A rental firm places delivery robots in hotels. The robot takes meals, towels and parcels from the lobby to the rooms by itself, using the lifts, and hands them to the guest at the door. It carries two orders a trip, and one guest must not reach the other's. Guests lean on it, children pull at it, luggage carts hit it, and drinks spill in it. Units move between hotels every few months, so a technician must change wheels and battery with hand tools and leave the load compartments in place. It works indoors at 5 to 35 °C on carpet and tile, and is wiped daily with a damp cloth. People stand close in front of it, often in a narrow corridor.

The maker assembles service machines. It has sheet-metal and machining shops, and regular suppliers of castings, mouldings, extrusions, gears, springs, rubber, die-cut parts and electronics.

| Need | Target or limit |
|---|---|
| Volume | 2,000 a year |
| Factory cost | 2,500 dollars |
| Size | 480 wide, 550 deep, 1,150 mm high at most |
| Turning on the spot | within a 700 mm doorway |
| Empty mass | 55 kg at most |
| Load | 10 kg per order, in a box 260 x 300 x 240 mm high |
| Speed; running time | 1.2 m/s; 7 h |
| Floor | 12 mm sills, 1:12 ramps |
| Stop from full speed, power lost, laden | 0.75 m |
| Opening a compartment | 4 s; at most 80 N on a trapped hand |
| Push or pull on the front, 0.78 m up | 100 N without tipping |
| Sideways push at the top | 60 N without tipping |
| Weight set on top | 200 N |
| Spilt drink held, on the level | 0.5 litre |
| Firm's existing dock | two contacts, 65 mm above the floor, 100 mm apart; 29.2 V, 6 A |

---

**Two boxes in a narrow tower**

Two boxes side by side need over 520 mm, and the limit is 480, so the bays go one above the other. That makes a tower a metre high on a small foot, and tipping becomes the problem to watch. Against tipping I count only 48 kg before ballast. For loads I take the limit of 55 kg, so 75 kg laden, or 736 N.

Battery, motors and a steel base plate go at the bottom. A deck closes over them, and the body stands on the deck. Between the two I leave a slot from 226 to 248 mm above the floor, where a scanning laser sees 242 degrees. The body stands across this slot on four short spacers behind the laser's view.

**Wheels that keep their grip**

Two driven wheels on the middle line, turned against each other, spin the robot on the spot. Four castors, 340 mm apart fore and aft, keep it upright. If the driven wheels were fixed rigidly, a front castor pair on a 12 mm sill would lift them 12 x 170/340 = 6 mm, and the robot would stop there. So each wheel needs its own suspension.

I hang each wheel on an arm that trails from a pivot 109 mm ahead and 90.5 mm above the floor. A spring of 3.2 N/mm, pressed 30 mm, gives 96 N. With the weight of wheel and arm, the tyre bears 132 N at rest, and the castors keep the rest. Thrust then adds load: at the motor's peak of 145 N, a wheel bears 132 + 145 x 90.5/109 = 252 N. A stiffer spring would give that grip too, but would take weight off the castors all the time. The price is paid in reverse and in braking, where thrust unloads the wheel.

Laden, at full thrust, the castors keep 736 - 504 = 232 N, about half of it in front. A 63 mm castor needs 1.27 times its load to climb 12 mm, so about 147 N. The wheels give 290 N.

For the drive I compare a gearmotor with its own shaft and bearings against a bought 165 mm hub motor with brake and encoder. The cost aim settles it: the hub motor replaces the whole train with one clamped axle. Two give 2 x 6/0.0825 = 145 N continuously. A 1:12 ramp asks 61 N plus some 15 N of rolling drag. The sprung brakes, 4 N m each, hold 97 N, which also covers the 90 N of a 7 degree ramp.

The arms are sawn aluminium bar, 20 x 30. Both turn in plastic bushes on one fixed 12 mm shaft of 42CrMo4. The tyre runs 43 mm outside the arm. At worst, 252 N there and 151 N of side scrub at the floor make 24.5 N m. That is about 165 MPa in the shaft's circlip groove (W = 149 mm³) and about 2 kN on a bush. The scrub reverses and the groove's notch can treble that stress, so the shaft's fatigue strength has yet to be worked out. Rubber stops end the travel 15 mm each way at the wheel. I size the upper ones' posts for 550 N: half the laden weight, doubled for shock, at the stop's longer lever.

**Staying upright**

The castors must swivel, so they can't stand at the edge. Moulded nylon skids under the plate widen the foot instead. They hang 7 mm off the floor, with 40 degree ramps to ride over sills. The end skids' soles reach 230 mm from the middle. Pulled forward, the robot rocks about 5 degrees and lands on one. Its weight, at 48 kg without ballast and taken 7 mm ahead of the middle and 345 mm up, then holds 471 x (0.223 cos 5° - 0.345 sin 5°) = 90 N m, against 100 x 0.78 = 78 N m. Four side skids do the same across.

After reversing, though, the front castors stand forward, 38 mm behind the skid's edge. The robot then rocks atan(7/38) = 10.4° and would hold only 471 x (0.223 cos 10.4° - 0.345 sin 10.4°) = 74 N m. So 2.8 kg of steel bar, 80 x 50 and 90 long, is screwed to the base plate 135 mm behind the middle. It brings the weight back to the middle and down to 330 mm: 498 x (0.230 cos 10.4° - 0.330 sin 10.4°) = 83 N m. Pushed back after driving forward, the robot holds as much. A block in the middle would need 4.2 kg for that.

**Doors in a corridor**

A hinged door would sweep nearly 400 mm into the guest. A roller shutter has dozens of joints to catch drink. I use two rigid doors that slide upright by 300 mm: the upper one goes down outside the lower, and the lower goes up behind the upper. The lower face lies 18 mm back and the upper door's rim is 14 deep, so they pass with 4 mm between them.

Each door hangs on two arms with ball carriages on miniature rails. Only one arm is driven, which saves a motor per door. A worm gearmotor of 0.65 N m turns a 24-tooth pinion of module 1: 0.65/0.012 = 54 N. At 100 mm/s a door opens in 3 s. The worm holds the door anywhere, so there is no separate lock. The lower motor hangs on a narrow tab of the shelf, so an aluminium bar under the shelf stiffens it between that tab and the flange behind, and keeps the pinion in its rack.

**Frame, skin and what they cost**

Base plate (5 mm steel, thick enough to tap), deck, shelf and brackets are cut by laser, and bent where needed. I weigh a cast chassis, but it would need a tool and then machining of the same seats. Uprights and door masts are extrusions. One end plate serves as floor and, turned over, as roof; one side shell fits both sides. At 2,000 a year moulds are justified for the skin: 3 mm ABS, with flame-retardant PC-ABS round the base, where the battery and power board are.

Each bay is a moulded liner with a 10 mm lip cemented across its mouth, since a moulded-in lip would lock the core. A loose polypropylene tray lies inside and lifts out for washing.

**Battery, boards and leads**

The dock's 29.2 V suits eight lithium iron phosphate cells. A 20 Ah pack holds 512 Wh, or 7.5 h at 68 W. It stands on a hatch under the base plate. An ideal diode keeps the charging contacts dead off the dock. The stop button's two contacts each hold a relay; either one closes the brakes. The first also cuts wheels and doors; the second leaves them only what passes a 22 ohm resistor.

One power trunk and one data trunk rise behind the liners, through grommets beside the boards rather than over them. Each wheel lead has a loop for the suspension. The base covers' leads are long enough for a cover to stand 260 mm off, still plugged in.

**Building and mending it**

The base plate comes first, with castors, end skids, ballast, bracket, arms and boards. Posts and deck close it; hub motors and battery enter from below. Then come frame, rails, shelf, motors, doors, cap, liners from behind, back plate and shells. The base covers go on last. In service, wheels, castors and battery come out downward. A wheel's lead is unplugged with the base covers off; the body stays on.

**Check against the brief**

- Size: met, 427 x 496 x 1,028 mm over covers, button and contacts. Turning circle: met, about 600 mm.
- Mass: about 53 kg by the drawn volumes, leads not counted, and 54 with a larger pack. That is close to the limit, so it is to be weighed.
- Box: met. The tray's floor is 287 x 337 mm, with 258 mm between its rim and the lamp.
- Load of 10 kg per bay: to be tested.
- Speed: met, at 139 rpm. Running time: 7.5 h when new, but an aged pack falls below 7 h: missed. It must grow to 25 Ah, which at 80% still gives 7.3 h at 70 W, a front camera included. Pivot shaft, motor leads and boards stand close round the pack, so room for it has to be worked out, and the 70 W measured on a day's rounds.
- Sills: forwards the castor's sum holds, with about 147 N against 290, but the end skid's ramp meets the sill first, and the driven wheels need a grip of 0.61 at its edge; to be tested. In reverse I expect only 2 to 5 mm: missed. So the navigation must turn the robot and take every sill forwards; whether the firm's lifts leave room for that is still to be asked.
- Ramps: met for drive and brakes, though a 7 degree ramp asks 90 N of the brakes' 97. At the foot of a 1:12 ramp an end skid clears by only 7 - 82/12 = 0.2 mm, which tolerances and carpet can use up. So the skids' height has to be worked out again, together with tipping, and tested; anything steeper rubs them.
- Stop: 1.2²/(2 x 97/75) = 0.56 m, plus the brakes' closing time. Braking leaves each wheel 132 - 48.5 x 90.5/109 = 92 N, so it needs a grip of 0.53, which damp tile may not give; to be tested.
- Opening time: met, 3 s. Trapped hand: 54 N, plus some 15 N of door weight on the way down, the lower one shutting or the upper one opening; the board turns a door back at 30 N. To be tested.
- Front push: not shown. With ballast 83 N m stands against 78 where the castors stand worst, but those 6% rest on an estimated weight and centre, which must be measured. A jerk takes less, so it is to be tested.
- Sideways: I estimate 68 to 76 N before ballast, which adds some 5 N; to be tested.
- Top load: ribs carry it to the roof, to be tested.
- Spill: met. Round a watertight box of full size, a tray 14 mm high would keep only some 0.2 litre. So it is 30 mm high: (0.289 x 0.339 - 0.26 x 0.30) m² x 27 mm = 0.54 litre.
- Dock: met, contacts at 65 and 100 mm.
- Field service: layout allows it, to be tried.
- Orders kept apart: only worm and rack hold a shut door. What pull they withstand has to be worked out and tested.
- 5 to 35 °C, damp cloth, cart knocks: not shown. Heat in the base, water at the fan's and speakers' slots, and knocks are to be tested.
- Cost: not costed. Hub motors, cut sheet, single-sided door drives and the shared shells and end plates serve it.

Nothing looks ahead above the laser's plane, so a table top goes unseen, and the robot can tip over when it strikes one: missed. A depth camera in the cap must look ahead, and the cap, only 18 mm high inside at the front, must grow to take it. Its window, its view and its lead have to be worked out, as every socket of both computers is taken.

Weak spots that remain: the stop button stands 5 mm ahead of the bumper and latches if the robot meets a wall. It must sit deeper, unless the firm, not yet asked, lets its staff release it. The skids wear and must be replaced. The rear end skid's screws lie deep in the ballast, whose top is 19 mm below the motor driver, so power board, driver and bracket must come off first.

The larger pack and the front camera aren't in the model below yet. Both hold up its release.

design.py (build123d, millimetres) builds the pieces and their assembly, and ends with product, the parts list, where each made piece names the folder of its shop programs. Its other words: bodies: what moves as one, the first standing still; joins: how the copies of a body hold; joints: a tree, each at 0 in the pose drawn; stops: copies that meet at the end of a range; couples: gears, screws, belts and cables; rolls: how it runs on the floor; springs: their two ends; cables: drawn only; order: each copy with the way it comes from, and how far; show: about six seconds of the product at work; along: threaded on before the wire is fixed; carries: the load of its use; yearly: how many are made in a year; spec: the ratings, loads, sizes and flows of such a product; drives: what moves each axis; tools: tool points with their payload. Part 1 of 4:

FILE: design.py
"""Hotel delivery robot: two braked hub-motor wheels on independent trailing arms, four castors, six skids against tipping, two bays behind upright sliding doors. The front faces -y."""

import functools
import math

from build123d import *


UP, DOWN, FRONT, REAR, RIGHT, LEFT = (0, 0, 1), (0, 0, -1), (0, -1, 0), (0, 1, 0), (1, 0, 0), (-1, 0, 0)
ON_BASE, UNDER = (Align.CENTER, Align.CENTER, Align.MIN), (Align.CENTER, Align.CENTER, Align.MAX)
SIDES = (-1, 1)
CLEAR = {3: 3.4, 4: 4.5, 5: 5.5, 6: 6.6}  # clearance holes
PITCH = {3: 0.5, 4: 0.7, 5: 0.8, 6: 1.0}  # coarse threads
PILOT = {2.9: 2.3, 3.5: 2.8}  # holes for thread-forming screws
CLINCH = {4: (5.4, 7.9, 2), 6: (8.7, 11, 4)}  # self-clinching nuts: shank, body, height
STANDOFF_D, STANDOFF_H, BOARD_T = 4.2, 8, 1.6
WASHER, LARGE_WASHER, PENNY_WASHER, LUG_T = (9, 4.3, 0.8), (12, 4.3, 1), (16, 4.3, 1.2), 0.8
PIN_D = 4  # spring pins, ISO 8752


def both(*points):
    """The points, each after its mirror image across x = 0."""
    return [(side * p[0], *p[1:]) for p in points for side in SIDES]


def grid(x, y, centre=(0, 0)):
    """Four points, x and y to each side of the centre."""
    return [(centre[0] + i * x, centre[1] + j * y) for j in SIDES for i in SIDES]


def tan(degrees):
    return math.tan(math.radians(degrees))


# Skin
WIDTH, DEPTH, CORNER = 420, 480, 60
WALL, DRAFT, DEEP_DRAFT, SEAM, PANEL_GAP = 3, 1, 0.6, 1, 2
CORNER_Y = DEPTH / 2 - CORNER  # where the corners meet the flat sides
INSIDE_R, SHUT_OFF = WALL / 2, 3  # the radius between two moulded walls; the lean of an edge along which a mould's halves shut
BASE_PROUD, BASE_Z0, BASE_Z1, BASE_TOP_R, BASE_FOOT_R = 2, 30, 226, 8, 10
BASE_FRONT, BASE_RIM, LAP = DEPTH / 2 + BASE_PROUD, 16, 4
MOUTH_X, MOUTH_GAP, UNDER_X, UNDER_Y = 193, 1.5, 198, -205  # the front corners of a base cover's openings; the gap beside the slot liner
BODY_Z0, SILL_Z, BODY_Z1 = 248, 272, 985
LIGHT_Z, LIGHT_H, LIGHT_X0, LIGHT_X1, LIGHT_SLANT = 170, 22, 82, 207.8, 15
LIGHT_Y, LIGHT_X, LIGHT_SCREW_DZ, LENS_WALL = -198, 145, 19, 2  # the lamp board and its screws
STOP_Z, DISH_D, DISH_FLOOR_D, DISH_DEEP, STOP_HOLE = 155, 56, 46, 32, 22.3  # the head stands 7 proud and latches after 5, so a palm or a shoe trips it
SONAR_Z, SONAR_X, SONAR_D, SONAR_HOLE = 200, 15, 15, 15.5
SONAR_SCREW_X, SONAR_DEEP = 32, 13
COVER_SCREWS = both((48, -222), (178, -213))
BUMPER_Z0, BUMPER_H, BUMPER_W, BUMPER_PROUD, BUMPER_END, BUMPER_LEAD_Y = 22, 11, 13, 2, -150, -233  # under the front cover's rim
CLIFFS, CLIFF, CLIFF_TILT, CLIFF_SCREW_X = both((100, -222)), (30, 18, 9), 25, 10  # in the laser slot; they see the floor 0.6 m ahead of the castors
UPPER_Z0, UPPER_RIM = 575, 14
LOWER_INSET, LOWER_Z0, LOWER_Z1, LOWER_RIM = 18, 274, 682, 18
SLOT_Z0, SLOT_Z1, SLOT_X, LIP = 330, 935, 198.5, 5  # the slot in which the upper door's arms run
CAP_Z0, CAP_Z1, CAP_R = 987, 1010, 4
RAMP_W, RAMP_Y0, RAMP_Y1, RAMP_ANGLE, FLANK, RAMP_TAIL, FLANK_DROP = 274, -190, 150, 3, 50, 65, 19
SCREEN_Y, GLASS, LIT = -5, (261, 183, 1.5), (226, 130)
DISPLAY = (236, 150, 10)

# Rear
CONTACT, CONTACT_X, CONTACT_Z, CONTACT_PITCH = (60, 20, 5), 50, 65, 20
LUG_SLEEVE, LUG_HOLE = (8, 4.3, WALL), 9  # the lead's lug is clamped on metal, not on the cover
CAMERA, CAMERA_Z, CAMERA_PITCH = (90, 25, 25), 112, 45
FAN, FAN_T, FAN_PITCH, FAN_AT, FAN_OFF = 60, 15, 50, (105, 165), 8
BUTTON_X, BUTTON_ZS, BUTTON_D = -115, (190, 155, 120), 19
HATCH, HATCH_Z, HATCH_SCREW_X, LID = (120, 60, 6), 178, 67, (148, 70, 8)  # the fuses and the battery's plugs stand behind it
WELL_HOLES, WELL_D = {300: 6.5, 620: 5, 940: 6.5}, 16  # by height: the middle pair places the shell, the others let it shrink and grow
WELLS = both(*[(135, z) for z in WELL_HOLES])
SPEAKERS, SPEAKER_PITCH, SPEAKER_OFF = both((70, 900)), 33, 8
AERIAL_XS, AERIAL_Y = (-90, 0, 90), 222

# Chassis
PLATE_Z, PLATE_T, PLATE_INSET = 34, 5, 7
PLATE_TOP = PLATE_Z + PLATE_T
DECK_Z, DECK_T, DECK_INSET = 218, 4, 10
DECK_TOP = DECK_Z + DECK_T
WHEEL_D, WHEEL_W, TRACK, AXLE_D, AXLE_FLAT, AXLE_IN = 165, 45, 360, 15, 14, 67
AXLE_Z = WHEEL_D / 2
# Each arm turns by itself, in two bushes on a fixed shaft, so each wheel follows its own side of the floor.
PIVOT_Y, PIVOT_D, PIVOT_PLAY, PIVOT_L, PIVOT_POST, END_PLAY = -109, 12, 0.05, 330, 20, 0.2
CARRIER_X, CARRIER_W, CARRIER_H, CARRIER_Z, CARRIER_TAIL = 137, 20, 30, 75.5, 50
PIVOT_Z, CARRIER_TOP, CARRIER_NOSE = CARRIER_Z + CARRIER_H / 2, CARRIER_Z + CARRIER_H, PIVOT_Y - CARRIER_H / 2
GROOVE_W, GROOVE_DEEP = AXLE_D + 0.1, AXLE_Z - AXLE_D / 2 + AXLE_FLAT - CARRIER_Z
CLAMP, CLAMP_SCREWS, CLAMP_THREAD = (CARRIER_W, 42, 8), [(0, -14), (0, 14)], 14  # with its screws at 4.5 N m it holds 45 N m
BUSH_D, BUSH_PRESS, BUSH_L, BUSH_FLANGE, BUSH_T = 14, 0.06, 9, 20, 1
BUSH_X = CARRIER_X + CARRIER_W / 2 + END_PLAY + BUSH_T  # inner face of a pivot post
PIVOT_POST_X = BUSH_X + PIVOT_POST / 2
CIRCLIP_T, CIRCLIP_GROOVE, CIRCLIP_SLOT, SHIM = 1, 11.5, 1.1, (18, 12, 1)  # DIN 471 12 x 1 and its groove; DIN 988
CIRCLIP_X = CARRIER_X - CARRIER_W / 2 - BUSH_T - END_PLAY - SHIM[2]  # outer flank of a groove
# 3.2 N/mm: with its own weight a wheel bears 132 N at rest, which leaves the castors enough to stay down on a ramp.
SPRING_WIRE, SPRING_D, SPRING_COILS, SPRING_PRESS = 3, 30, 13, 30
SEAT_D, SEAT_T, SEAT_H, SEAT_THREAD = 32, 3, 8, 11
SPRING_Z = CARRIER_TOP + SEAT_T
SPRING_L = DECK_Z - SEAT_T - SPRING_Z
SPRING_FREE = SPRING_L + SPRING_PRESS
RUBBER_Y, RUBBER_D, RUBBER_H, RUBBER_FLOOR = 37, 20, 15, 3  # the stops under and over the arm's tail: the wheel moves 15 each way
STOP_POST_L = DECK_Z + PLATE_TOP - 2 * PIVOT_Z
RUBBER_RIM = Vector(RUBBER_Y + RUBBER_D / 2 - PIVOT_Y, PIVOT_Z - PLATE_TOP - RUBBER_H)  # from the pivot
SWING = round(math.degrees(math.atan2(RUBBER_RIM.Y, RUBBER_RIM.X) - math.asin(CARRIER_H / 2 / RUBBER_RIM.length)), 1)
CASTORS, CASTOR_WELL = grid(122, 170), 116
CASTOR_D, CASTOR_W, CASTOR_H, CASTOR_TRAIL, CASTOR_HOLES = 63, 24, 84, 22, grid(24, 24)
BRIDGE_W, BRIDGE_T, BRIDGE_FOOT, BRIDGE_HOLES = 66, 3, 80, grid(73, 20)
# Skids under the base plate, beyond the castors, catch the robot when it is pushed over. They hang clear of the floor, and their ramps ride over a sill.
SKID_Z, SKID_TIP_Z, SKID_RAMP = 7, 17, 40  # the heights of the sole and of the ramps' upper ends, and the ramps' angle
END_SKID, SIDE_SKID, SKID_CELLS, SKID_BOSS_D, SKID_PILOT_DEEP, SKID_SCREW_HOLE = (63, 92), (20, 34), 4, 7, 12, 4.2
SKID_PEG_D, SKID_CORE_D, SKID_PEG_H, SKID_PEG_HOLE = 8, 4, 4, 8.5
SKID_RIB_PITCH = (END_SKID[0] - WALL) / SKID_CELLS
END_SKID_Y, END_SKID_SCREWS, END_SKID_PEGS, SKID_GAP = BASE_FRONT - END_SKID[1] / 2, both((SKID_RIB_PITCH, 28)), both((SKID_RIB_PITCH, 4)), 2  # the gap round its nose, under cover and bumper
SIDE_SKIDS, SIDE_SKID_SCREWS, SIDE_SKID_PEGS = grid(190, 128), [(0, 0)], [(0, 12)]
BALLAST, BALLAST_Y, BALLAST_SCREWS, BALLAST_BORE = (80, 90, 50), 135, both((25, -15)), 10  # behind the middle, where it also brings the weight back
POST_D, POST_THREAD, SPACER_AF, STUD_L, RELIEF_D, RELIEF_W = 18, 16, 17, 14, 4.6, 2
EDGE, TAP_ROOM = 0.5, 4  # chamfers and lead-ins; how much deeper a blind thread is drilled
SPACERS = both((115, -88), (178, 104))
PIVOT_POSTS, STOP_POSTS, SEATS = both((PIVOT_POST_X, PIVOT_Y)), both((CARRIER_X, RUBBER_Y)), both((CARRIER_X, 0))
BATTERY, BATTERY_Y, BATTERY_LEAD, BATTERY_DATA_X, THIN = (172, 160, 108), -20, (50, 84.5), 62, 1.5
BATTERY_WELL = (BATTERY[0] + 2, BATTERY[1] + 7)  # the battery drops out through the base plate, on its tray
TRAY_WING, TRAY_WING_L, TRAY_SCREWS, HOOD_SCREWS = 105, 140, grid(98, 60), grid(98, 40)
BATTERY_PAD, BATTERY_PAD_X, PAD_R = (20, 120, 5), 45, 5
HOOD_Z = PLATE_Z + BATTERY[2] + 0.7 * BATTERY_PAD[2]  # underside of the battery hood; the foam is squeezed 30%
HOOD_X = BATTERY_WELL[0] / 2 + THIN  # outer face of its legs
HUB_LEAD_D, HUB_CLIP_Y, HUB_CLIP_Z = 6, 72, 135
POWER_BOARD, POWER_BOARD_Y, FUSE_POST = (170, 104), 153, (15, 26)  # a fifth standoff bears the push on the fuses
CONTROL_BOARD, CONTROL_BOARD_Y = (130, 64), -84
BOARD_EDGE, BOARD_Z = 5, HOOD_Z + STANDOFF_H
BRACKET_Y, BRACKET_L, BRACKET_Z, BRACKET_T = 149, 126, 142, 2
BRACKET_SCREWS, ACCESS_D = grid(16, 74), 10
DRIVER, COMPUTER, COMPUTER_Y, EAR_T = (150, 97, 32), (140, 97, 32), 5, 4
DRIVER_SCREWS, COMPUTER_SCREWS = grid(82, 22), grid(77, 36)
LASER_Y, LASER_D, LASER_Z, LASER_H = -178, 76, 206, 41
LASER_SCREWS, LASER_MOUNT_SCREWS = grid(20, 18), grid(55, 15)
LASER_FAN = 31  # degrees behind abeam to which the laser sees, on each side
LINER_SCREWS, LINER_HOLE = both((165, -20), (165, 160)), 5  # the holes let the moulding's length scatter by 1 each way
LINER_GATE, GATE_RELIEF = (0, -92), 8  # the vestige of the slot liner's sprue stands in a hole of the deck
TRUNKS, CLIFF_LEADS = both((105, 196)), both((CLIFFS[1][0], -50))  # both pass the deck beside the boards, not over them
# Grommets by hole, bore and rim. Each passes its lead's plug: JST VH of 5 ways is 22 across corners, XH of 6 ways 18.3, XH of 3 ways 11.4.
TRUNK_GROMMET, MOTOR_GROMMET, LEAD_GROMMET = (30, 24, 37), (25, 19, 31), (16, 12, 20)

# Body frame
FLOOR_Z, FRAME_T, FRAME_INSET, SHELF_TOP, ROOF_Z = 252, 3, 6, 666, 986
FLOOR_TOP = FLOOR_Z + FRAME_T
UPRIGHT_L = ROOF_Z - FLOOR_TOP
UPRIGHT, UPRIGHT_X, UPRIGHT_YS, UPRIGHT_LIP = 20, 194, (-20, 165), 1.8
FLANGE_X = UPRIGHT_X - UPRIGHT / 2  # outer face of the shelf's flanges
TAB_X, TAB_Y, TAB_W, TAB_H, TAB_SLOT_Z = 195, 65, 30, 31, 19
SHELF_SCREW_Z, SHELF_FOOT, SHELF_PIN_L = 648, 606, 18  # the shelf's flanges stand on a pin in each upright
# A side shell slides forward on five pegs with washers. The middle one places it; the others float, so that it may shrink and grow.
PEG_D, PEG_FIN, PEG_PLAY, PEG_FLOAT, PEG_Z, SHELL_SLIDE = 7, 22, 0.2, 1.5, 644, 25
PEGS = [(TAB_X, y, z) for y in (-TAB_Y, TAB_Y) for z in (FLOOR_TOP + TAB_SLOT_Z, ROOF_Z - TAB_SLOT_Z)] + [(FLANGE_X, 0, PEG_Z)]
LOCK_ZS, LOCK_SLEEVE = (300, 960), (8, 4.3, 5)  # two screws under the rear shell keep it from sliding back
SILL_SCREWS = both((55, -215), (150, -215))
CAP_SCREWS = SILL_SCREWS[2:] + both((150, 205))
BACK_Y, BACK_T, BACK_Z0, BACK_Z1, BACK_SCREW_ZS = UPRIGHT_YS[1] + UPRIGHT / 2, 2, 262, 980, (380, 700, 900)
BAY, BAY_R, BAY_Y, BAY_PAD, BAY_PAD_X = (314, 353, 296), 7, -193, (25, 330, 4), 94
BAY_ZS = [top + BAY_PAD[2] + WALL for top in (FLOOR_TOP, SHELF_TOP)]  # floors
BAY_BOSSES, BAY_LEAD = grid(110, 105, (0, 145)), (60, 284)
BAY_PEG_END, BAY_PEG_D = (0, BACK_Y - BAY_Y + 2, BAY[2] / 2), 5
BAY_LIP = (BAY[0] + 12, WALL, WALL + 10)  # a dam across the mouth: it keeps the tray, and a litre of spilt drink, in the liner
SPILL_TRAY, SPILL_WALL, SPILL_PLAY = (298, 348, 30), 3, 2  # so high that half a litre stays round a full-size box
DOOR_BOARD, DOOR_BOARD_Z = (140, 90), 615
SCREEN_PC, SCREEN_PC_Z = (120, 80), 810

# Doors
STROKE, PINION_Z = 300, 630
UPPER_Z, LOWER_Z = PINION_Z + STROKE / 2, PINION_Z - STROKE / 2  # middles of the arms, doors shut
MAST_X, MAST_WEB, JAMB_W, MAST_PORTS = 185.5, 5, 25, (-173.5, -132.5)
RAIL_Y, RAIL_L, RAIL_PITCH, RAIL_H, CARRIAGE_L, CARRIAGE_HOLES = -153, 345, 25, 13, 45.4, grid(10, 10)
RAIL_SCREWS = {1: (0, 3, 6, 9, 11), -1: (2, 4, 7, 10, 13)}  # the holes that the outer and the inner rail use
RAIL_ZS = [PINION_Z + (k - 6.5) * RAIL_PITCH for k in range(14)]
BUFFER_D, BUFFER_H, BUFFER_OFF = 14, 10, 4  # those of the two faces stand off the rail's line, each to one side
BUFFER_ZS = [PINION_Z + side * (STROKE / 2 + CARRIAGE_L / 2 + BUFFER_D / 2) for side in SIDES]
SENSOR_ZS, SENSOR_HOLES = [PINION_Z + side * 287 for side in SIDES], (-153, -143)
SENSOR_SHIM, SENSOR_SHIM_R = (30, 10, 1), 1  # sets a switch 2 from its arm, at half its range
SENSOR_SHIM_HOLES = [(y - SENSOR_HOLES[0], 0) for y in SENSOR_HOLES]
ARM_H, ARM_T, ARM_Y0, GUIDE_ARM_Y1, DRIVE_ARM_Y1, ARM_FLANGE, ARM_BOSS, ARM_BOSS_DZ = 290, 2, -202, -128, -117, 12, 7.5, (-125, 0, 125)
UPPER_ARM_X, LOWER_ARM_X = MAST_X + MAST_WEB / 2 + RAIL_H, MAST_X - MAST_WEB / 2 - RAIL_H - ARM_T  # inner faces
MODULE, PINION_TEETH, RACK_TEETH, BACKLASH = 1, 24, 105, 0.1
RACK_W, RACK_H, RACK_Y, RACK_HOLE, RACK_SCREW_DZ = 10, 12, -126, 4.5, (-110, 0, 110)
RACK_L = RACK_TEETH * math.pi * MODULE
PINION_R, PINION_HUB, PINION_HUB_L, PINION_FACE, PINION_OFF = MODULE * PINION_TEETH / 2, 18, 7, 9, 3.5
PINION_Y = RACK_Y + RACK_H - MODULE + PINION_R
UPPER_MOTOR_X, LOWER_MOTOR_X = FRAME_T - FLANGE_X, 160  # mounting faces
MOTOR_SHAFT, MOTOR_SPIGOT, MOTOR_HOLES = 8, 13, grid(24, 15, (-11, 0))
MESH_SET = 0.75  # a rack slides so far each way on its arm, to set the backlash
SHELF_STEP_Y = PINION_Y + 57  # the shelf's right flange ends here, behind the lower motor's tab
STIFFENER, STIFFENER_AT, STIFFENER_SCREWS = (25, 200, 12), (144, SHELF_STEP_Y), [(0, -90), (0, 0), (0, 90)]

# Cable ways and the middles of the boards' sockets
MOTOR_LEAD, SENSOR_LEAD_X, LAMP_LEAD_ZS = (105, 592), 172, [z + BAY_LEAD[1] - 4 for z in BAY_ZS]
TRUNK_D, CLIP_T, CLIP_X, CLIP_SCREW_X, CLIP_ZS = 7, 1.2, 80, 11.5, [(-1, 497), (1, 497), (1, 690)]
POWER_SOCKETS = {"battery": (46, 42), "battery data": (54, 28), "driver": (-68, 24), "charge": (-48, 46), "fan": (-76, 36), "trunk": (-76, -6), "left brake": (-76, -28),
                 "button": (76, 26), "release": (76, 10), "right brake": (76, -28), "computer": (-60, -42), "link": (46, -45)}
CONTROL_SOCKETS = {"link": (4, 24), "driver": (48, 12), "computer": (-48, 12), "left cliff": (-48, -6), "right cliff": (48, -6),
                   "left light": (-44, -24), "sonar": (-29, -24), "stop": (-12, -24), "bumper": (4, -24), "right light": (44, -24)}
DOOR_SOCKETS = {"trunk": (10, -36), "screen": (20, 37), "upper lamp": (-30, 37), "lower lamp": (-26, -37), "upper motor": (56, -12), "lower motor": (-56, -12),
                "lower shut": (50, -37), "lower open": (56, 18), "upper open": (-50, -37), "upper shut": (-56, 18)}


# ---------------------------------------------------------------- shapes that pieces share
def at(point, way=UP, across=None):
    """A place whose z points along way."""
    return Plane(point, x_dir=across or (REAR if way[0] else RIGHT), z_dir=way).location


def facing_front(y):
    """A plane across the robot at y, with x to the right and z up."""
    return Plane.XZ.offset(-y)


def plan(inset):
    with BuildSketch() as outline:
        RectangleRounded(WIDTH - 2 * inset, DEPTH - 2 * inset, CORNER - inset)
    return outline.sketch


def bent_section(points, t, r):
    """The section of bent sheet whose middle runs through the points; r is the inner radius."""
    with BuildSketch() as section:
        with BuildLine():
            FilletPolyline(*points, radius=r + t / 2)
        trace(line_width=t)
    return section.sketch


def hat_section(inside, rise, foot, t):
    """A hat whose feet lie on 0 and whose crown's underside is rise above them."""
    leg, low, high = inside / 2 + t / 2, t / 2, rise + t / 2
    return bent_section([(-foot, low), (-leg, low), (-leg, high), (leg, high), (leg, low), (foot, low)], t, t)


def flange(middle, outward, length, reach, t):
    """A flange on the edge of a plate that lies from z = 0 to t; it ends at z = reach, and its outer face is 2 t beyond the edge."""
    side = Plane((*middle, 0), x_dir=outward, z_dir=Vector(outward).cross(Vector(UP)))
    with BuildPart() as bent:
        extrude(side * bent_section([(-1, t / 2), (1.5 * t, t / 2), (1.5 * t, reach)], t, t), amount=length / 2, both=True, dir=side.z_dir)
    return bent.part


def bosses(places, d, length):
    """Drafted posts, d across at their free ends, which lie at the places and face along their z."""
    with BuildPart() as posts:
        with Locations(*places):
            Cone(d / 2 + length * tan(DEEP_DRAFT), d / 2, length, align=UNDER)
    return posts.part


def bores(places, d, deep):
    with BuildPart() as pins:
        with Locations(*places):
            Cylinder(d / 2, deep, align=UNDER)
    return pins.part


def pilots(places, screw, deep):
    """Drafted holes for thread-forming screws."""
    with BuildPart() as pins:
        with Locations(*places):
            Cone(PILOT[screw] / 2 - deep * tan(DEEP_DRAFT), PILOT[screw] / 2, deep, align=UNDER)
    return pins.part


def circles(part, y, *centres):
    """The round edges of a part at y, about the centres (x, z)."""
    return [e for e in part.edges().filter_by(GeomType.CIRCLE) if any((e.arc_center - Vector(x, y, z)).length < 0.01 for x, z in centres)]


@functools.cache
def front_hull(half, front, r, z0, z1, back, splay=0, top_r=0, foot_r=0):
    """The front of a box with round corners, from y = -front to back. Top and bottom open rearward by the draft, the sides by splay."""
    rise, spread = (front + back) * tan(DEEP_DRAFT), (front + 100) * tan(splay)
    with BuildPart() as hull:
        with BuildSketch() as outline:
            Polygon((-half, -front), (half, -front), (half + spread, 100), (-half - spread, 100), align=None)
            fillet(outline.vertices().group_by(Axis.Y)[0], r)
        extrude(amount=z1 + 50)
        with BuildSketch(Plane.YZ):
            Polygon((-front - 1, z0), (back, z0 - rise), (back, z1 + rise), (-front - 1, z1), align=None)
        extrude(amount=WIDTH, both=True, mode=Mode.INTERSECT)
        for end, radius in ((-1, top_r), (0, foot_r)):
            if radius:
                fillet([e for e in hull.faces().sort_by(Axis.Z)[end].edges() if e.center().Y < back - 0.1], radius)
    return hull.part


# ---------------------------------------------------------------- base covers
def base_hull(inset, back=0):
    return front_hull(WIDTH / 2 + 1 - inset, BASE_FRONT - inset, CORNER + BASE_PROUD - inset, BASE_Z0 + inset, BASE_Z1 - inset, back, DEEP_DRAFT, BASE_TOP_R - inset, BASE_FOOT_R - inset)


@functools.cache
def base_hollow():
    """The room in a base cover, with its openings under the body and over the wheels. Both widen toward the seam."""
    wide = UNDER_X + (20 - UNDER_Y) * tan(SHUT_OFF)
    with BuildPart() as room:
        add(base_hull(WALL, 20))
        add(front_hull(MOUTH_X, BASE_FRONT - BASE_RIM, CORNER + BASE_PROUD - BASE_RIM, DECK_Z, BASE_Z1 + 80, 20, SHUT_OFF))
        with BuildSketch(Plane.XY.offset(-60)) as under:
            Polygon((-UNDER_X, UNDER_Y), (UNDER_X, UNDER_Y), (wide, 20), (-wide, 20), align=None)
            fillet(under.vertices().group_by(Axis.Y)[0], 15)
            with Locations(*CASTORS[:2]):
                Circle(CASTOR_WELL / 2)
        extrude(amount=60 + BASE_Z0 + 15)
    return room.part


def base_shell(drilled):
    """What both covers share: the wall, and pads that lie under the base plate. These are drilled after moulding."""
    with BuildPart() as shell:
        add(base_hull(0))
        add(base_hollow(), mode=Mode.SUBTRACT)
        with BuildPart(mode=Mode.PRIVATE) as pads:
            with Locations(*[(x, y + 6, PLATE_Z) for x, y in COVER_SCREWS]):
                Box(12, 30, 3, align=(Align.CENTER, Align.MAX, Align.MAX))
            add(base_hull(WALL / 2), mode=Mode.INTERSECT)
        add(pads.part)
        if drilled:
            add(bores([at((x, y, BASE_Z0 - 1), DOWN) for x, y in COVER_SCREWS], CLEAR[4], 7), mode=Mode.SUBTRACT)
    return shell.part


@functools.cache
def light_prism(inset, side):
    """The headlight's outline, drawn forward with draft."""
    z0, z1, x0 = LIGHT_Z - LIGHT_H / 2 + inset, LIGHT_Z + LIGHT_H / 2 - inset, LIGHT_X0 + 1.9 * inset
    with BuildPart() as prism:
        with BuildSketch(facing_front(-CORNER_Y)):
            Polygon((x0, z0), (LIGHT_X1 - inset, z0), (LIGHT_X1 - inset, z1), (x0 + LIGHT_SLANT * (z1 - z0) / LIGHT_H, z1), align=None)
        extrude(amount=CORNER + 10, taper=DRAFT)
    return prism.part if side > 0 else prism.part.mirror(Plane.YZ)


def dish(grown):
    """The hollow round the stop button."""
    with BuildPart() as cup:
        with Locations(at((0, -BASE_FRONT, STOP_Z), REAR)):
            Cone(DISH_D / 2 + grown, DISH_FLOOR_D / 2 + grown, DISH_DEEP + grown, align=ON_BASE)
        fillet(cup.edges().sort_by(Axis.Y)[-1], 2 + grown)
    return cup.part


def bumper_notch():
    """The bumper's lead slides into it from behind"""
    with BuildPart() as notch:
        with BuildSketch(Plane.XY.offset(-60)):
            Polygon((-3, BUMPER_LEAD_Y - 3), (3, BUMPER_LEAD_Y - 3), (5, -200), (-5, -200), align=None)
        extrude(amount=60 + BASE_Z0 + 15)
    return notch.part


def make_front_cover(drilled=True):
    lamp_ends = [at((x, LIGHT_Y - LENS_WALL, LIGHT_Z + dz), REAR) for x, dz in grid(LIGHT_X, LIGHT_SCREW_DZ)]
    sonar_ends = [at((side * SONAR_SCREW_X, SONAR_DEEP - BASE_FRONT, SONAR_Z), REAR) for side in SIDES]
    with BuildPart() as cover:
        add(base_shell(drilled))
        with BuildPart(mode=Mode.PRIVATE) as tongue:  # laps into the rear cover
            add(base_hull(WALL / 2 + 0.1, LAP))
            with Locations((0, LAP, (BASE_Z0 + BASE_Z1) / 2)):
                Box(2 * WIDTH, 4 * LAP, BASE_Z1 - BASE_Z0 - 3 * BASE_FOOT_R, mode=Mode.INTERSECT)
            add(base_hollow(), mode=Mode.SUBTRACT)
        add(tongue.part)
        add(bumper_notch(), mode=Mode.SUBTRACT)
        add(dish(WALL) & base_hull(WALL / 2))
        fillet(circles(cover, WALL - BASE_FRONT, (0, STOP_Z)), INSIDE_R)
        add(dish(0), mode=Mode.SUBTRACT)
        add(bores([at((0, DISH_DEEP + WALL + 1 - BASE_FRONT, STOP_Z), REAR)], STOP_HOLE, WALL + 2), mode=Mode.SUBTRACT)  # 22 mm panel hole of IEC 60947-5
        add([light_prism(0, side) for side in SIDES], mode=Mode.SUBTRACT)
        if drilled:
            add(bores([at((side * SONAR_X, WALL + 1 - BASE_FRONT, SONAR_Z), REAR) for side in SIDES], SONAR_HOLE, WALL + 2), mode=Mode.SUBTRACT)
        add(bosses(lamp_ends, 6, LIGHT_Y - LENS_WALL + BASE_FRONT - 2))
        add(pilots(lamp_ends, 2.9, 14), mode=Mode.SUBTRACT)
        add(bosses(sonar_ends, 6, SONAR_DEEP - 2))
        add(pilots(sonar_ends, 2.9, SONAR_DEEP - WALL - 0.5), mode=Mode.SUBTRACT)
    return cover.part


def lap_rebate():
    with BuildPart() as rebate:
        add(base_hull(WALL / 2 - 0.1, 20))
        with Locations((0, -LAP - 0.4, (BASE_Z0 + BASE_Z1) / 2)):
            Box(2 * WIDTH, 20, BASE_Z1 - BASE_Z0 - 3 * BASE_FOOT_R + 1, align=(Align.CENTER, Align.MIN, Align.CENTER), mode=Mode.INTERSECT)
    return rebate.part


def grille(d):
    """Level slots that fill a circle."""
    with BuildSketch() as slots:
        for z in range(-30, 31, 6):
            if abs(z) < d / 2 - 3:
                with Locations((0, z)):
                    SlotOverall(2 * math.sqrt((d / 2) ** 2 - z * z) - 2, 3)
    return slots.sketch


def hatch_pilots():
    return pilots([at((side * HATCH_SCREW_X, -BASE_FRONT, HATCH_Z), FRONT) for side in SIDES], 3.5, WALL + 6.5)


def make_rear_cover(drilled=True):
    """Drawn facing -y like the front cover, and turned round in place"""
    fan_ends = [at((x, WALL + FAN_OFF - BASE_FRONT, z), REAR) for x, z in grid(FAN_PITCH / 2, FAN_PITCH / 2, FAN_AT)]
    with BuildPart() as cover:
        add(base_shell(drilled))
        add(lap_rebate(), mode=Mode.SUBTRACT)
        with BuildSketch(facing_front(WALL + 1 - BASE_FRONT)):
            with Locations((0, CAMERA_Z)):
                RectangleRounded(CAMERA[0] + 2, CAMERA[1] + 2, 6)
            with Locations((0, HATCH_Z)):
                RectangleRounded(*HATCH)
            with Locations(*[(BUTTON_X, z) for z in BUTTON_ZS]):
                Circle(BUTTON_D / 2 + 0.1)
            with Locations(*both((CONTACT_X - CONTACT_PITCH, CONTACT_Z), (CONTACT_X + CONTACT_PITCH, CONTACT_Z))):
                Circle(CLEAR[4] / 2)
            if drilled:
                with Locations(*both((CONTACT_X, CONTACT_Z))):
                    Circle(LUG_HOLE / 2)
            with Locations(FAN_AT):
                add(grille(FAN - 4))
        extrude(amount=WALL + 2, mode=Mode.SUBTRACT)
        add(bosses(fan_ends, 7, FAN_OFF + 1))
        add(pilots(fan_ends, 3.5, FAN_OFF - 0.2), mode=Mode.SUBTRACT)
        add(bosses([at((side * HATCH_SCREW_X, WALL + 8 - BASE_FRONT, HATCH_Z), REAR) for side in SIDES], 7, 9))
        add(hatch_pilots(), mode=Mode.SUBTRACT)
    return cover.part


def make_fuse_lid():
    """Shuts the hatch in the rear cover"""
    with BuildPart() as lid:
        with BuildSketch():
            RectangleRounded(*LID)
            with Locations(*both((HATCH_SCREW_X, 0))):
                Circle(4 / 2, mode=Mode.SUBTRACT)
        extrude(amount=THIN)
    return lid.part


def lens_hollow(side):
    with BuildPart() as room:
        add(light_prism(LENS_WALL, side) & base_hull(LENS_WALL))
        fillet(room.edges().filter_by(Axis.Z, reverse=True).filter_by_position(Axis.Y, -DEPTH, -CORNER_Y - 1), LENS_WALL / 2)
    return room.part


def make_lens(side):
    """A light box whose face lies flush in the cover; the lamp board closes it."""
    with BuildPart() as lens:
        add(light_prism(0.2, side) & base_hull(0))
        split(bisect_by=facing_front(LIGHT_Y), keep=Keep.TOP)
        with BuildSketch(facing_front(LIGHT_Y)):  # ears
            with Locations((side * LIGHT_X, LIGHT_Z)):
                RectangleRounded(16, 2 * LIGHT_SCREW_DZ + 10, 4)
            with Locations(*[(side * LIGHT_X, LIGHT_Z + k * LIGHT_SCREW_DZ) for k in SIDES]):
                Circle(CLEAR[3] / 2, mode=Mode.SUBTRACT)
        extrude(amount=LENS_WALL)
        add(lens_hollow(side), mode=Mode.SUBTRACT)
    return lens.part


def waist(inset):
    """The outline of the wall in the laser slot: it stays out of the laser's fan."""
    half, rear, nose = WIDTH / 2 - BASE_RIM - inset, DEPTH / 2 - BASE_RIM - inset, LASER_Y + LASER_D / 2 + 6 + inset
    apex = LASER_Y + inset / math.cos(math.radians(LASER_FAN))
    x, y = (nose - apex) / tan(LASER_FAN), apex + half * tan(LASER_FAN)
    with BuildSketch() as outline:
        Polygon((-x, nose), (x, nose), (half, y), (half, rear), (-half, rear), (-half, y), align=None)
        fillet(outline.vertices(), CORNER - BASE_RIM - inset)
    return outline.sketch


def tip_rooms():
    """Hollows in the underside of the slot liner, over the tips of the laser mount's screws"""
    return bores([at((x, LASER_Y + y, 0), DOWN) for x, y in LASER_MOUNT_SCREWS], 6, WALL / 2)


def make_slot_liner():
    """The floor and the back wall of the laser slot; its origin lies on the deck."""
    rise, front = BODY_Z0 - DECK_TOP - WALL, DEPTH / 2 - BASE_RIM
    corner, middle = [MOUTH_X - MOUTH_GAP + (BASE_FRONT - BASE_RIM - y) * tan(SHUT_OFF) for y in (front, 0)]
    with BuildPart() as liner:
        extrude(Pos(0, 0, WALL) * waist(0.5), amount=rise, taper=DEEP_DRAFT)
        extrude(Pos(0, 0, WALL + rise) * waist(2.9), amount=-rise, taper=DEEP_DRAFT, mode=Mode.SUBTRACT)
        Box(WIDTH, DEPTH, WALL, align=ON_BASE)
        fillet([e for e in liner.edges().filter_by_position(Axis.Z, WALL - 0.01, WALL + 0.01) if e.is_interior], INSIDE_R)
        with BuildSketch() as floor:  # it fills the opening between the base covers
            Polygon((-corner, -front), (corner, -front), (middle, 0), (corner, front), (-corner, front), (-middle, 0), align=None)
            fillet([v for v in floor.vertices() if abs(v.Y) > 1], CORNER - BASE_RIM)
            with Locations((0, 75)):
                RectangleRounded(290, 282, 25, mode=Mode.SUBTRACT)
            with Locations((0, LASER_Y)):
                Circle(LASER_D / 2 + 2, mode=Mode.SUBTRACT)
            with Locations(*SPACERS):
                Circle(10.5, mode=Mode.SUBTRACT)
            with Locations(*PIVOT_POSTS):
                Circle(6.5, mode=Mode.SUBTRACT)
            with Locations(*LINER_SCREWS):
                Circle(LINER_HOLE / 2, mode=Mode.SUBTRACT)
        extrude(amount=WALL + rise, mode=Mode.INTERSECT)
        add(tip_rooms(), mode=Mode.SUBTRACT)
    return liner.part


def make_contact():
    """Charging contact"""
    with BuildPart() as contact:
        with BuildSketch():
            RectangleRounded(*CONTACT[:2], 3)
        extrude(amount=CONTACT[2])
        with GridLocations(CONTACT_PITCH, 1, 3, 1):
            Hole(4 / 2)
    return contact.part


# ---------------------------------------------------------------- doors and body shells
def panel_hull(inset, z0, z1, back=-CORNER_Y - PANEL_GAP, edge=0):
    return front_hull(WIDTH / 2 - inset, DEPTH / 2 - inset, CORNER - inset, z0, z1, back, 0, edge, edge)


def panel_hollow(inset, z0, z1, rim):
    """The room in a wrap-round panel, and the way past its top and bottom rims."""
    return panel_hull(inset + WALL, z0 + WALL, z1 - WALL, -CORNER_Y - SEAM / 2, INSIDE_R) + panel_hull(inset + rim, z0 - 80, z1 + 80, -CORNER_Y - SEAM / 2)


UPPER_PANEL = (0, UPPER_Z0, BODY_Z1 - 1, UPPER_RIM)
LOWER_PANEL = (LOWER_INSET, LOWER_Z0, LOWER_Z1, LOWER_RIM)
REAR_PANEL = (0, BODY_Z0, BODY_Z1, UPPER_RIM)


def panel(inset, z0, z1, rim):
    with BuildPart() as shell:
        add(panel_hull(inset, z0, z1, edge=1.5))
        add(panel_hollow(inset, z0, z1, rim), mode=Mode.SUBTRACT)
    return shell.part


def door(sizes, arm_x, arm_z):
    inset, z0, z1, rim = sizes
    ends = [at((side * (arm_x - ARM_BOSS), ARM_Y0, arm_z + dz), REAR) for side in SIDES for dz in ARM_BOSS_DZ]
    with BuildPart() as leaf:
        add(panel(*sizes))
        add(bosses(ends, 6.5, 30) & panel_hull(inset + WALL / 2, z0, z1))  # for the arms
        add(pilots(ends, 2.9, 11), mode=Mode.SUBTRACT)
    return leaf.part


def make_upper_door():
    return door(UPPER_PANEL, UPPER_ARM_X, UPPER_Z)


def make_lower_door():
    return door(LOWER_PANEL, LOWER_ARM_X, LOWER_Z)


WELL_Y = -BACK_Y - BACK_T  # where the rear shell's wells meet the back plate


def well_hollows():
    with BuildPart() as hollows:
        with Locations(*[at((x, WELL_Y - WALL, z), REAR) for x, z in WELLS]):
            Cone(WELL_D / 2 + 64 * tan(DRAFT), WELL_D / 2, 64, align=UNDER)
        fillet(hollows.edges().group_by(Axis.Y)[-1], INSIDE_R)
    return hollows.part


def make_rear_shell():
    """Drawn facing -y like the doors, and turned round in place"""
    deep = WELL_Y + DEPTH / 2 - WALL / 2
    ends = [at((x, WALL + SPEAKER_OFF - DEPTH / 2, z), REAR) for centre in SPEAKERS for x, z in grid(SPEAKER_PITCH / 2, SPEAKER_PITCH / 2, centre)]
    with BuildPart() as shell:
        add(panel(*REAR_PANEL))
        with Locations(*[at((x, WELL_Y, z), REAR) for x, z in WELLS]):
            Cone(WELL_D / 2 + 2.2 + deep * tan(DRAFT), WELL_D / 2 + 2.2, deep, align=UNDER)
        fillet(circles(shell, WALL - DEPTH / 2, *WELLS), INSIDE_R)
        add([bores([at((x, WELL_Y, z), REAR)], WELL_HOLES[z], 2 * WALL) for x, z in WELLS], mode=Mode.SUBTRACT)
        add(well_hollows(), mode=Mode.SUBTRACT)
        with BuildSketch(facing_front(WALL + 1 - DEPTH / 2)):
            with Locations(*SPEAKERS):
                add(grille(34))
        extrude(amount=WALL + 2, mode=Mode.SUBTRACT)
        add(bosses(ends, 6, SPEAKER_OFF + 1))
        add(pilots(ends, 2.9, SPEAKER_OFF - 0.2), mode=Mode.SUBTRACT)
    return shell.part


def side_hollow():
    with BuildPart() as room:
        with BuildSketch(Plane.YZ.offset(FLANGE_X - 50)):
            with Locations((0, (BODY_Z0 + BODY_Z1) / 2)):
                Rectangle(2 * (CORNER_Y - WALL) + 2.6, BODY_Z1 - BODY_Z0 - 2 * WALL + 2.6)
        extrude(amount=WIDTH / 2 - WALL - FLANGE_X + 50, taper=DRAFT)
    return room.part


def make_side_shell():
    """The right one; the left is the same piece turned round."""
    inner, middle, high = WIDTH / 2 - WALL, (BODY_Z0 + BODY_Z1) / 2, BODY_Z1 - BODY_Z0
    with BuildPart() as shell:
        for amount in (LIP, SLOT_X + LIP - WIDTH / 2):  # drafted both ways from the parting
            with BuildSketch(Plane.YZ.offset(WIDTH / 2 - LIP)):
                with Locations((0, middle)):
                    Rectangle(2 * CORNER_Y, high)
            extrude(amount=amount, taper=DEEP_DRAFT)
        fillet(shell.faces().sort_by(Axis.X)[-1].edges(), 1.2)
        add(side_hollow(), mode=Mode.SUBTRACT)
        with BuildSketch(Plane.XZ):  # the rim is cut back, but for the lugs that close the slot's ends; the lock washers bear on those at the rear
            lugs = [p for z0, z1 in ((FLOOR_TOP + 1, SLOT_Z0), (SLOT_Z1, BODY_Z1 - 10)) for p in ((WIDTH / 2 - LIP, z0), (SLOT_X - 1, z0 + 0.3), (SLOT_X - 1, z1 - 0.3), (WIDTH / 2 - LIP, z1))]
            Polygon((0, 0), (WIDTH / 2 - LIP, 0), *lugs, (WIDTH / 2 - LIP, CAP_Z1), (0, CAP_Z1), align=None)
        extrude(amount=DEPTH, both=True, mode=Mode.SUBTRACT)
        with BuildSketch(Plane.YZ.offset(inner)):  # ribs
            with Locations((-TAB_Y, middle), (TAB_Y, middle)):
                Rectangle(1.8, high - 90)
        extrude(amount=-9, taper=DEEP_DRAFT)
        with BuildSketch(Plane.YZ.offset(inner)):
            with Locations(*[(0, middle + k * 130) for k in range(-2, 3)]):
                Rectangle(-2 * DRIVE_ARM_Y1 - 10, 1.6)  # they end behind the door's arm
        extrude(amount=-2)
        for x, y, z in PEGS:  # a peg passes through the frame, and its fin bears on it
            end = x - FRAME_T - PEG_PLAY
            add(bosses([at((end, y, z), LEFT)], PEG_D, inner + 1 - end))
            with BuildSketch(Plane.YZ.offset(x)):
                with Locations((y, z)):
                    Rectangle(1.4, PEG_FIN)
            extrude(amount=inner + 1 - x, taper=-DEEP_DRAFT)
            add(pilots([at((end, y, z), LEFT)], 3.5, inner - end - 1), mode=Mode.SUBTRACT)
    return shell.part


SILL_END = Plane((0, -CORNER_Y - SEAM / 2, BODY_Z0), x_dir=RIGHT, z_dir=(0, -1, -tan(SHUT_OFF)))  # the sill lies in front of it


def sill_hollow():
    with BuildPart() as room:
        extrude(Pos(0, 0, BODY_Z0 - 1) * plan(WALL), amount=SILL_Z - WALL - BODY_Z0 + 1, taper=DRAFT)
        fillet(room.faces().sort_by(Axis.Z)[-1].edges(), INSIDE_R)
        split(bisect_by=SILL_END, keep=Keep.TOP)
    return room.part


def make_sill():
    ends = [at((x, y, FLOOR_TOP), DOWN) for x, y in SILL_SCREWS]
    high = SILL_Z - BODY_Z0
    with BuildPart() as sill:
        extrude(Pos(0, 0, BODY_Z0) * plan(0), amount=high, taper=DRAFT)
        fillet(sill.faces().sort_by(Axis.Z)[-1].edges(), 4)
        split(bisect_by=SILL_END, keep=Keep.TOP)
        add(sill_hollow(), mode=Mode.SUBTRACT)
        with BuildSketch(Plane.XY.offset(FLOOR_TOP)):  # round the mouth of the bay
            with Locations((0, BAY_Y - BAY_LIP[1] - 1)):
                RectangleRounded(BAY[0] + 20, 60, 2, align=(Align.CENTER, Align.MIN))
        extrude(amount=high, mode=Mode.SUBTRACT)
        add(bosses(ends, 7, SILL_Z - FLOOR_TOP - WALL / 2))
        add(pilots(ends, 3.5, SILL_Z - FLOOR_TOP - WALL - 1), mode=Mode.SUBTRACT)
    return sill.part


RAMP = Plane((0, RAMP_Y0, CAP_Z1)).rotated((RAMP_ANGLE, 0, 0))
SCREEN = RAMP.location * Pos(0, SCREEN_Y - RAMP_Y0, 0)


@functools.cache
def cap_hull(inset):
    """The cap with its ramp, whose flanks and tail are hollow."""
    length, below = RAMP_Y1 - RAMP_Y0, 1 if inset else 0
    flank_r, tail_r = [(run**2 + FLANK_DROP**2) / (2 * FLANK_DROP) for run in (FLANK, RAMP_TAIL)]
    with BuildPart() as hull:
        extrude(Pos(0, 0, CAP_Z0 - below) * plan(inset), amount=CAP_Z1 - CAP_Z0 - inset + below, taper=DRAFT)
        fillet(hull.faces().sort_by(Axis.Z)[-1].edges(), CAP_R - inset)
        with BuildPart(RAMP, mode=Mode.PRIVATE) as ramp:
            with Locations((0, -10, -inset)):
                Box(RAMP_W + 2 * FLANK - 4, length + RAMP_TAIL, 40, align=(Align.CENTER, Align.MIN, Align.MAX))
            with Locations(*[(side * (RAMP_W / 2 + FLANK), 0, flank_r - FLANK_DROP) for side in SIDES]):
                Cylinder(flank_r + inset, 2 * DEPTH, rotation=(90, 0, 0), mode=Mode.SUBTRACT)
            with Locations((0, length + RAMP_TAIL, tail_r - FLANK_DROP - 4)):
                Cylinder(tail_r + inset, WIDTH, rotation=(0, 90, 0), mode=Mode.SUBTRACT)
            split(bisect_by=Plane.XY.offset(CAP_Z1 - 10), keep=Keep.TOP)
        add(ramp.part)
    return hull.part


def screen_layer(w, d, top, bottom):
    """An upright prism round the screen, between two planes along the ramp."""
    with BuildPart() as layer:
        with BuildSketch(Plane.XY.offset(CAP_Z0)):
            with Locations((0, SCREEN_Y)):
                RectangleRounded(w, d, 6)
        extrude(amount=60)
        split(bisect_by=RAMP.offset(top), keep=Keep.BOTTOM)
        split(bisect_by=RAMP.offset(bottom), keep=Keep.TOP)
    return layer.part


def make_cap():
    ends = [at((x, y, ROOF_Z + FRAME_T), DOWN) for x, y in CAP_SCREWS]
    with BuildPart() as cap:
        add(cap_hull(0))
        add(cap_hull(WALL), mode=Mode.SUBTRACT)
        add(screen_layer(GLASS[0] + 6, GLASS[1] + 6, -WALL / 2, -WALL - GLASS[2]))  # ledge for the glass
        for side in SIDES:  # two ribs stand on the roof, so that a hand on the cap doesn't bend the glass
            with BuildPart(mode=Mode.PRIVATE) as rib:
                with BuildSketch(Plane.XY.offset(ROOF_Z + FRAME_T)):
                    with Locations((side * (GLASS[0] / 2 + 1), SCREEN_Y)):
                        Rectangle(1.4, GLASS[1] + 60)
                extrude(amount=50, taper=-DEEP_DRAFT)
                split(bisect_by=RAMP.offset(-WALL / 2), keep=Keep.BOTTOM)
            add(rib.part)
        add(screen_layer(GLASS[0] + 1, GLASS[1] + 1, 1, -GLASS[2]), mode=Mode.SUBTRACT)
        add(screen_layer(DISPLAY[0] + 4, DISPLAY[1] + 6, 1, -10), mode=Mode.SUBTRACT)
        add(bosses(ends, 7, CAP_Z1 - ROOF_Z - FRAME_T - WALL / 2))
        add(pilots(ends, 3.5, 16), mode=Mode.SUBTRACT)
    return cap.part


# ---------------------------------------------------------------- bays
def bay_place(z):
    """A liner leans back by its draft, so that its floor is level."""
    return Pos(0, BAY_Y, z) * Rot(-DEEP_DRAFT, 0, 0)

def bay_hull(grown, start=0):
    spread = -start * tan(DEEP_DRAFT)
    with BuildPart() as hull:
        with BuildSketch(facing_front(start)):
            with Locations((0, BAY[2] / 2)):
                RectangleRounded(BAY[0] + 2 * (grown + spread), BAY[2] + 2 * (grown + spread), BAY_R + grown + spread)
        extrude(amount=start - BAY[1] - grown, taper=DEEP_DRAFT)
        fillet(hull.faces().sort_by(Axis.Y)[-1].edges(), 2 + grown)
    return hull.part


def bay_boss_ends(z):
    """Where a liner's bosses meet the back plate."""
    return [(x, BACK_Y, z + h - (BACK_Y - BAY_Y) * tan(DEEP_DRAFT)) for x, h in BAY_BOSSES]


def make_bay_liner():
    ends = [at((bay_place(0).inverse() * Pos(p)).position, REAR) for p in bay_boss_ends(0)]
    with BuildPart() as liner:
        add(bay_hull(WALL))
        with BuildSketch(Plane.XZ):  # flange round the mouth
            with Locations((0, -WALL)):
                RectangleRounded(BAY[0] + 16, BAY[2] + 14, 3, align=(Align.CENTER, Align.MIN))
        extrude(amount=-WALL)
        fillet([e for e in liner.edges().filter_by_position(Axis.Y, WALL - 0.01, WALL + 0.01) if e.is_interior], INSIDE_R)
        add(bosses(ends, 7, 18))
        add(bosses([at(BAY_PEG_END, REAR)], BAY_PEG_D, BAY_PEG_END[1] - BAY[1] - 1))  # the sprue's root locates it in the back plate
        add(bay_hull(0, -1), mode=Mode.SUBTRACT)
        add(pilots(ends, 3.5, 9), mode=Mode.SUBTRACT)
        add(bores([at((BAY_LEAD[0], BAY[1] + WALL + 1, BAY_LEAD[1]), REAR)], 10, WALL + 2), mode=Mode.SUBTRACT)  # for the lamp's lead and its plug
    return liner.part


def make_bay_lip():
    """Solvent-welded to the face of the liner's flange: moulded in, it would lock the core."""
    return make_block(*BAY_LIP)


def tray_hull(inset):
    with BuildPart() as hull:
        with BuildSketch(Plane.XY.offset(SPILL_TRAY[2])):
            RectangleRounded(SPILL_TRAY[0] - 2 * inset, SPILL_TRAY[1] - 2 * inset, 14 - inset)
        extrude(amount=inset - SPILL_TRAY[2], taper=5)
        fillet(hull.faces().sort_by(Axis.Z)[0].edges(), 4 - inset)
    return hull.part


def make_spill_tray():
    with BuildPart() as tray:
        add(tray_hull(0))
        add(tray_hull(SPILL_WALL), mode=Mode.SUBTRACT)
    return tray.part


def make_pad(size):
    with BuildPart() as pad:
        with BuildSketch():
            RectangleRounded(*size[:2], PAD_R)
        extrude(amount=size[2])
    return pad.part


# ---------------------------------------------------------------- chassis
def offset_by(points, x, y):
    return [(x + u, y + v) for u, v in points]


def board_holes(size, y=0):
    return grid(size[0] / 2 - BOARD_EDGE, size[1] / 2 - BOARD_EDGE, (0, y))


def skid_points(on_end, on_side):
    """Where points of the end skids and of the side skids lie on the base plate."""
    return [tuple((place * Pos(p)).position)[:2] for places, points in ((END_SKID_PLACES, on_end), (SIDE_SKID_PLACES, on_side)) for place in places for p in points]


END_SKID_PLACES, SIDE_SKID_PLACES = [[Pos(x, y, PLATE_Z) * Rot(0, 0, 180 if y > 0 else 0) for x, y in centres] for centres in ([(0, -END_SKID_Y), (0, END_SKID_Y)], SIDE_SKIDS)]
SKID_SCREWS, SKID_PEGS = skid_points(END_SKID_SCREWS, SIDE_SKID_SCREWS), skid_points(END_SKID_PEGS, SIDE_SKID_PEGS)
BRIDGE_SCREWS = [p for centre in CASTORS for p in offset_by(BRIDGE_HOLES, *centre)]
ALL_COVER_SCREWS = COVER_SCREWS + [(x, -y) for x, y in COVER_SCREWS]
BASE_M4 = ALL_COVER_SCREWS + offset_by(TRAY_SCREWS + HOOD_SCREWS, 0, BATTERY_Y) + offset_by(BRACKET_SCREWS, 0, BRACKET_Y)
POWER_BOARD_HOLES = board_holes(POWER_BOARD) + [FUSE_POST]
CONTROL_HOLES, POWER_HOLES, COMPUTER_HOLES = board_holes(CONTROL_BOARD, CONTROL_BOARD_Y), offset_by(POWER_BOARD_HOLES, 0, POWER_BOARD_Y), offset_by(COMPUTER_SCREWS, 0, COMPUTER_Y)


def make_base_plate():
    """Castors, hub motors and battery all come out downward through it."""
    with BuildPart() as plate:
        with BuildSketch():
            add(plan(PLATE_INSET))
            with Locations(*both((TRACK / 2 + 10, 0))):  # wheels
                RectangleRounded(WHEEL_W + 33, WHEEL_D + 5, 8, mode=Mode.SUBTRACT)
            with Locations(*both((CARRIER_X + 4, 0))):  # axles and their clamps
                RectangleRounded(CLAMP[0] + 42, CLAMP[1] + 6, 6, mode=Mode.SUBTRACT)
            with Locations((0, BATTERY_Y)):
                RectangleRounded(*BATTERY_WELL, 3, mode=Mode.SUBTRACT)
            with Locations((BATTERY_LEAD[0] + 6, BATTERY_Y + BATTERY[1] / 2)):  # its leads
                RectangleRounded(30, 36, 6, mode=Mode.SUBTRACT)
            with Locations((0, BUMPER_LEAD_Y)):  # the bumper's lead
                RectangleRounded(12, 12, 3, mode=Mode.SUBTRACT)
            with Locations(*CASTORS):
                Circle(CASTOR_WELL / 2, mode=Mode.SUBTRACT)
        extrude(amount=PLATE_T)
        for d, points in ((CLEAR[6], SPACERS + PIVOT_POSTS + offset_by(BALLAST_SCREWS, 0, BALLAST_Y)), (6, STOP_POSTS), (5, BRIDGE_SCREWS), (4, BASE_M4), (SKID_SCREW_HOLE, SKID_SCREWS), (SKID_PEG_HOLE, SKID_PEGS)):
            with Locations(*points):
                Hole(d / 2)
    return plate.part


def make_ballast():
    """Sawn bar on the base plate, screwed from below; two bores clear the heads of the rear end skid's screws."""
    threads = [at((x, y, 0), DOWN) for x, y in BALLAST_SCREWS]
    with BuildPart() as ballast:
        Box(*BALLAST, align=ON_BASE)
        with Locations(*[(x, END_SKID_Y - y - BALLAST_Y) for x, y in END_SKID_SCREWS]):
            Hole(BALLAST_BORE / 2)
        add(bores(threads, 6, POST_THREAD), mode=Mode.SUBTRACT)
        add(bores(threads, 6 - PITCH[6], POST_THREAD + TAP_ROOM), mode=Mode.SUBTRACT)
    return ballast.part


def make_castor_bridge():
    with BuildPart() as bridge:
        extrude(Plane.XZ * hat_section(CASTOR_WELL, CASTOR_H - PLATE_TOP, BRIDGE_FOOT, BRIDGE_T), amount=BRIDGE_W / 2, both=True, dir=REAR)
        for d, points in ((CLEAR[5], BRIDGE_HOLES), (CLINCH[6][0], CASTOR_HOLES)):
            with Locations(*points):
                Hole(d / 2)
    return bridge.part


def skid_ramps(long, inset):
    return [Plane((0, end * long / 2, SKID_TIP_Z - PLATE_Z), z_dir=(0, -end * tan(SKID_RAMP), 1)).offset(inset) for end in SIDES]


def runner(wide, long, inset=0):
    """Hangs from z = 0, with a ramp at each end of its sole."""
    with BuildPart() as hull:
        with BuildSketch():
            Rectangle(wide - 2 * inset, long - 2 * inset)
        extrude(amount=SKID_Z + inset - PLATE_Z, taper=DRAFT)
        for ramp in skid_ramps(long, inset):
            split(bisect_by=ramp, keep=Keep.TOP)
        fillet(hull.edges() - hull.edges().group_by(Axis.Z)[-1], INSIDE_R)
    return hull.part


def skid_hollows(size, cells):
    """The pockets between a skid's walls and ribs."""
    pitch = (size[0] - WALL) / cells
    pocket = runner(pitch + WALL, size[1], WALL)
    with BuildPart() as hollows:
        with GridLocations(pitch, 1, cells, 1):
            add(pocket)
    return hollows.part


def skid_bores(size, screws, pegs):
    """The screws' pilot holes, and the pegs' bores, which reach down to the sole."""
    deep = PLATE_Z - SKID_Z - WALL
    with BuildPart() as pins:
        add(pilots([at((x, y, 0)) for x, y in screws], 3.5, SKID_PILOT_DEEP))
        add(bosses([at((x, y, -deep), DOWN) for x, y in pegs], SKID_CORE_D, deep + SKID_PEG_H))
        for ramp in skid_ramps(size[1], WALL):
            split(bisect_by=ramp, keep=Keep.TOP)
    return pins.part


def sole_bores(screws):
    """They core a skid's bosses from below."""
    return bosses([at((x, y, -SKID_PILOT_DEEP - WALL)) for x, y in screws], SKID_CORE_D, PLATE_Z)


def skid(size, cells, screws, pegs):
    """Its open top lies against the base plate. Pegs locate it and take the thrust of a sill; the screws come from above."""
    with BuildPart() as shoe:
        add(runner(*size))
        add(skid_hollows(size, cells), mode=Mode.SUBTRACT)
        with BuildPart(mode=Mode.PRIVATE) as posts:
            for points, d, top in ((screws, SKID_BOSS_D, 0), (pegs, SKID_PEG_D, SKID_PEG_H)):
                add(bosses([at((x, y, top)) for x, y in points], d, top + PLATE_Z - SKID_Z - WALL / 2))
            for ramp in skid_ramps(size[1], WALL / 2):
                split(bisect_by=ramp, keep=Keep.TOP)
        add(posts.part)
        chamfer(shoe.edges().group_by(Axis.Z)[-1], EDGE)
        add(skid_bores(size, screws, pegs), mode=Mode.SUBTRACT)
        add(sole_bores(screws), mode=Mode.SUBTRACT)
    return shoe.part


def skid_relief():
    """The room over an end skid's nose, for a base cover's foot and the bumper strip."""
    cover_y, bumper_y = UNDER_Y + SKID_GAP, BUMPER_W - BUMPER_PROUD - BASE_FRONT + SKID_GAP
    cover_z, bumper_z = BASE_Z0 - SKID_GAP, BUMPER_Z0 - SKID_GAP
    with BuildPart() as relief:
        with BuildSketch(Plane.YZ):
            with Locations((END_SKID_Y, -PLATE_Z)):
                Polygon((-DEPTH, bumper_z), (bumper_y, bumper_z), (bumper_y + SKID_GAP, cover_z), (cover_y, cover_z), (cover_y + SKID_GAP, PLATE_Z), (-DEPTH, PLATE_Z), align=None)
        extrude(amount=WIDTH / 2, both=True)
    return relief.part


def make_end_skid():
    """Drawn with its nose toward -y, and turned round at the rear."""
    with BuildPart() as shoe:
        add(skid(END_SKID, SKID_CELLS, END_SKID_SCREWS, END_SKID_PEGS))
        add(skid_relief(), mode=Mode.SUBTRACT)
    return shoe.part


def make_side_skid():
    return skid(SIDE_SKID, 1, SIDE_SKID_SCREWS, SIDE_SKID_PEGS)


def end_threads(length):
    """An M6 hole in each end of a post."""
    ends = [at((0, 0, length)), at((0, 0, 0), DOWN)]
    return [bores(ends, 6, POST_THREAD), bores(ends, 6 - PITCH[6], POST_THREAD + TAP_ROOM)]


def round_post(length):
    with BuildPart() as post:
        Cylinder(POST_D / 2, length, align=ON_BASE)
        chamfer(post.edges().filter_by(GeomType.CIRCLE), EDGE)
        add(end_threads(length), mode=Mode.SUBTRACT)
    return post.part


def make_chassis_post():
    return round_post(DECK_Z - PLATE_TOP)


def make_stop_post():
    """Hangs under the deck and carries a bump stop."""
    return round_post(STOP_POST_L)


def make_pivot_post():
    """Stands between base plate and deck; the shaft goes in from -x, and is pinned. It turns on its screws until they are tight, so the shaft lines both bores up."""
    with BuildPart() as post:
        Box(PIVOT_POST, PIVOT_POST, DECK_Z - PLATE_TOP, align=ON_BASE)
        add(end_threads(DECK_Z - PLATE_TOP), mode=Mode.SUBTRACT)
        with Locations(at((-PIVOT_POST / 2, 0, PIVOT_Z - PLATE_TOP), LEFT)):
            CounterSinkHole(PIVOT_D / 2, PIVOT_D / 2 + EDGE, PIVOT_POST + 1, 90)  # H7
        add(bores([at((0, PIVOT_POST / 2, PIVOT_Z - PLATE_TOP), REAR)], PIN_D, PIVOT_POST), mode=Mode.SUBTRACT)
    return post.part
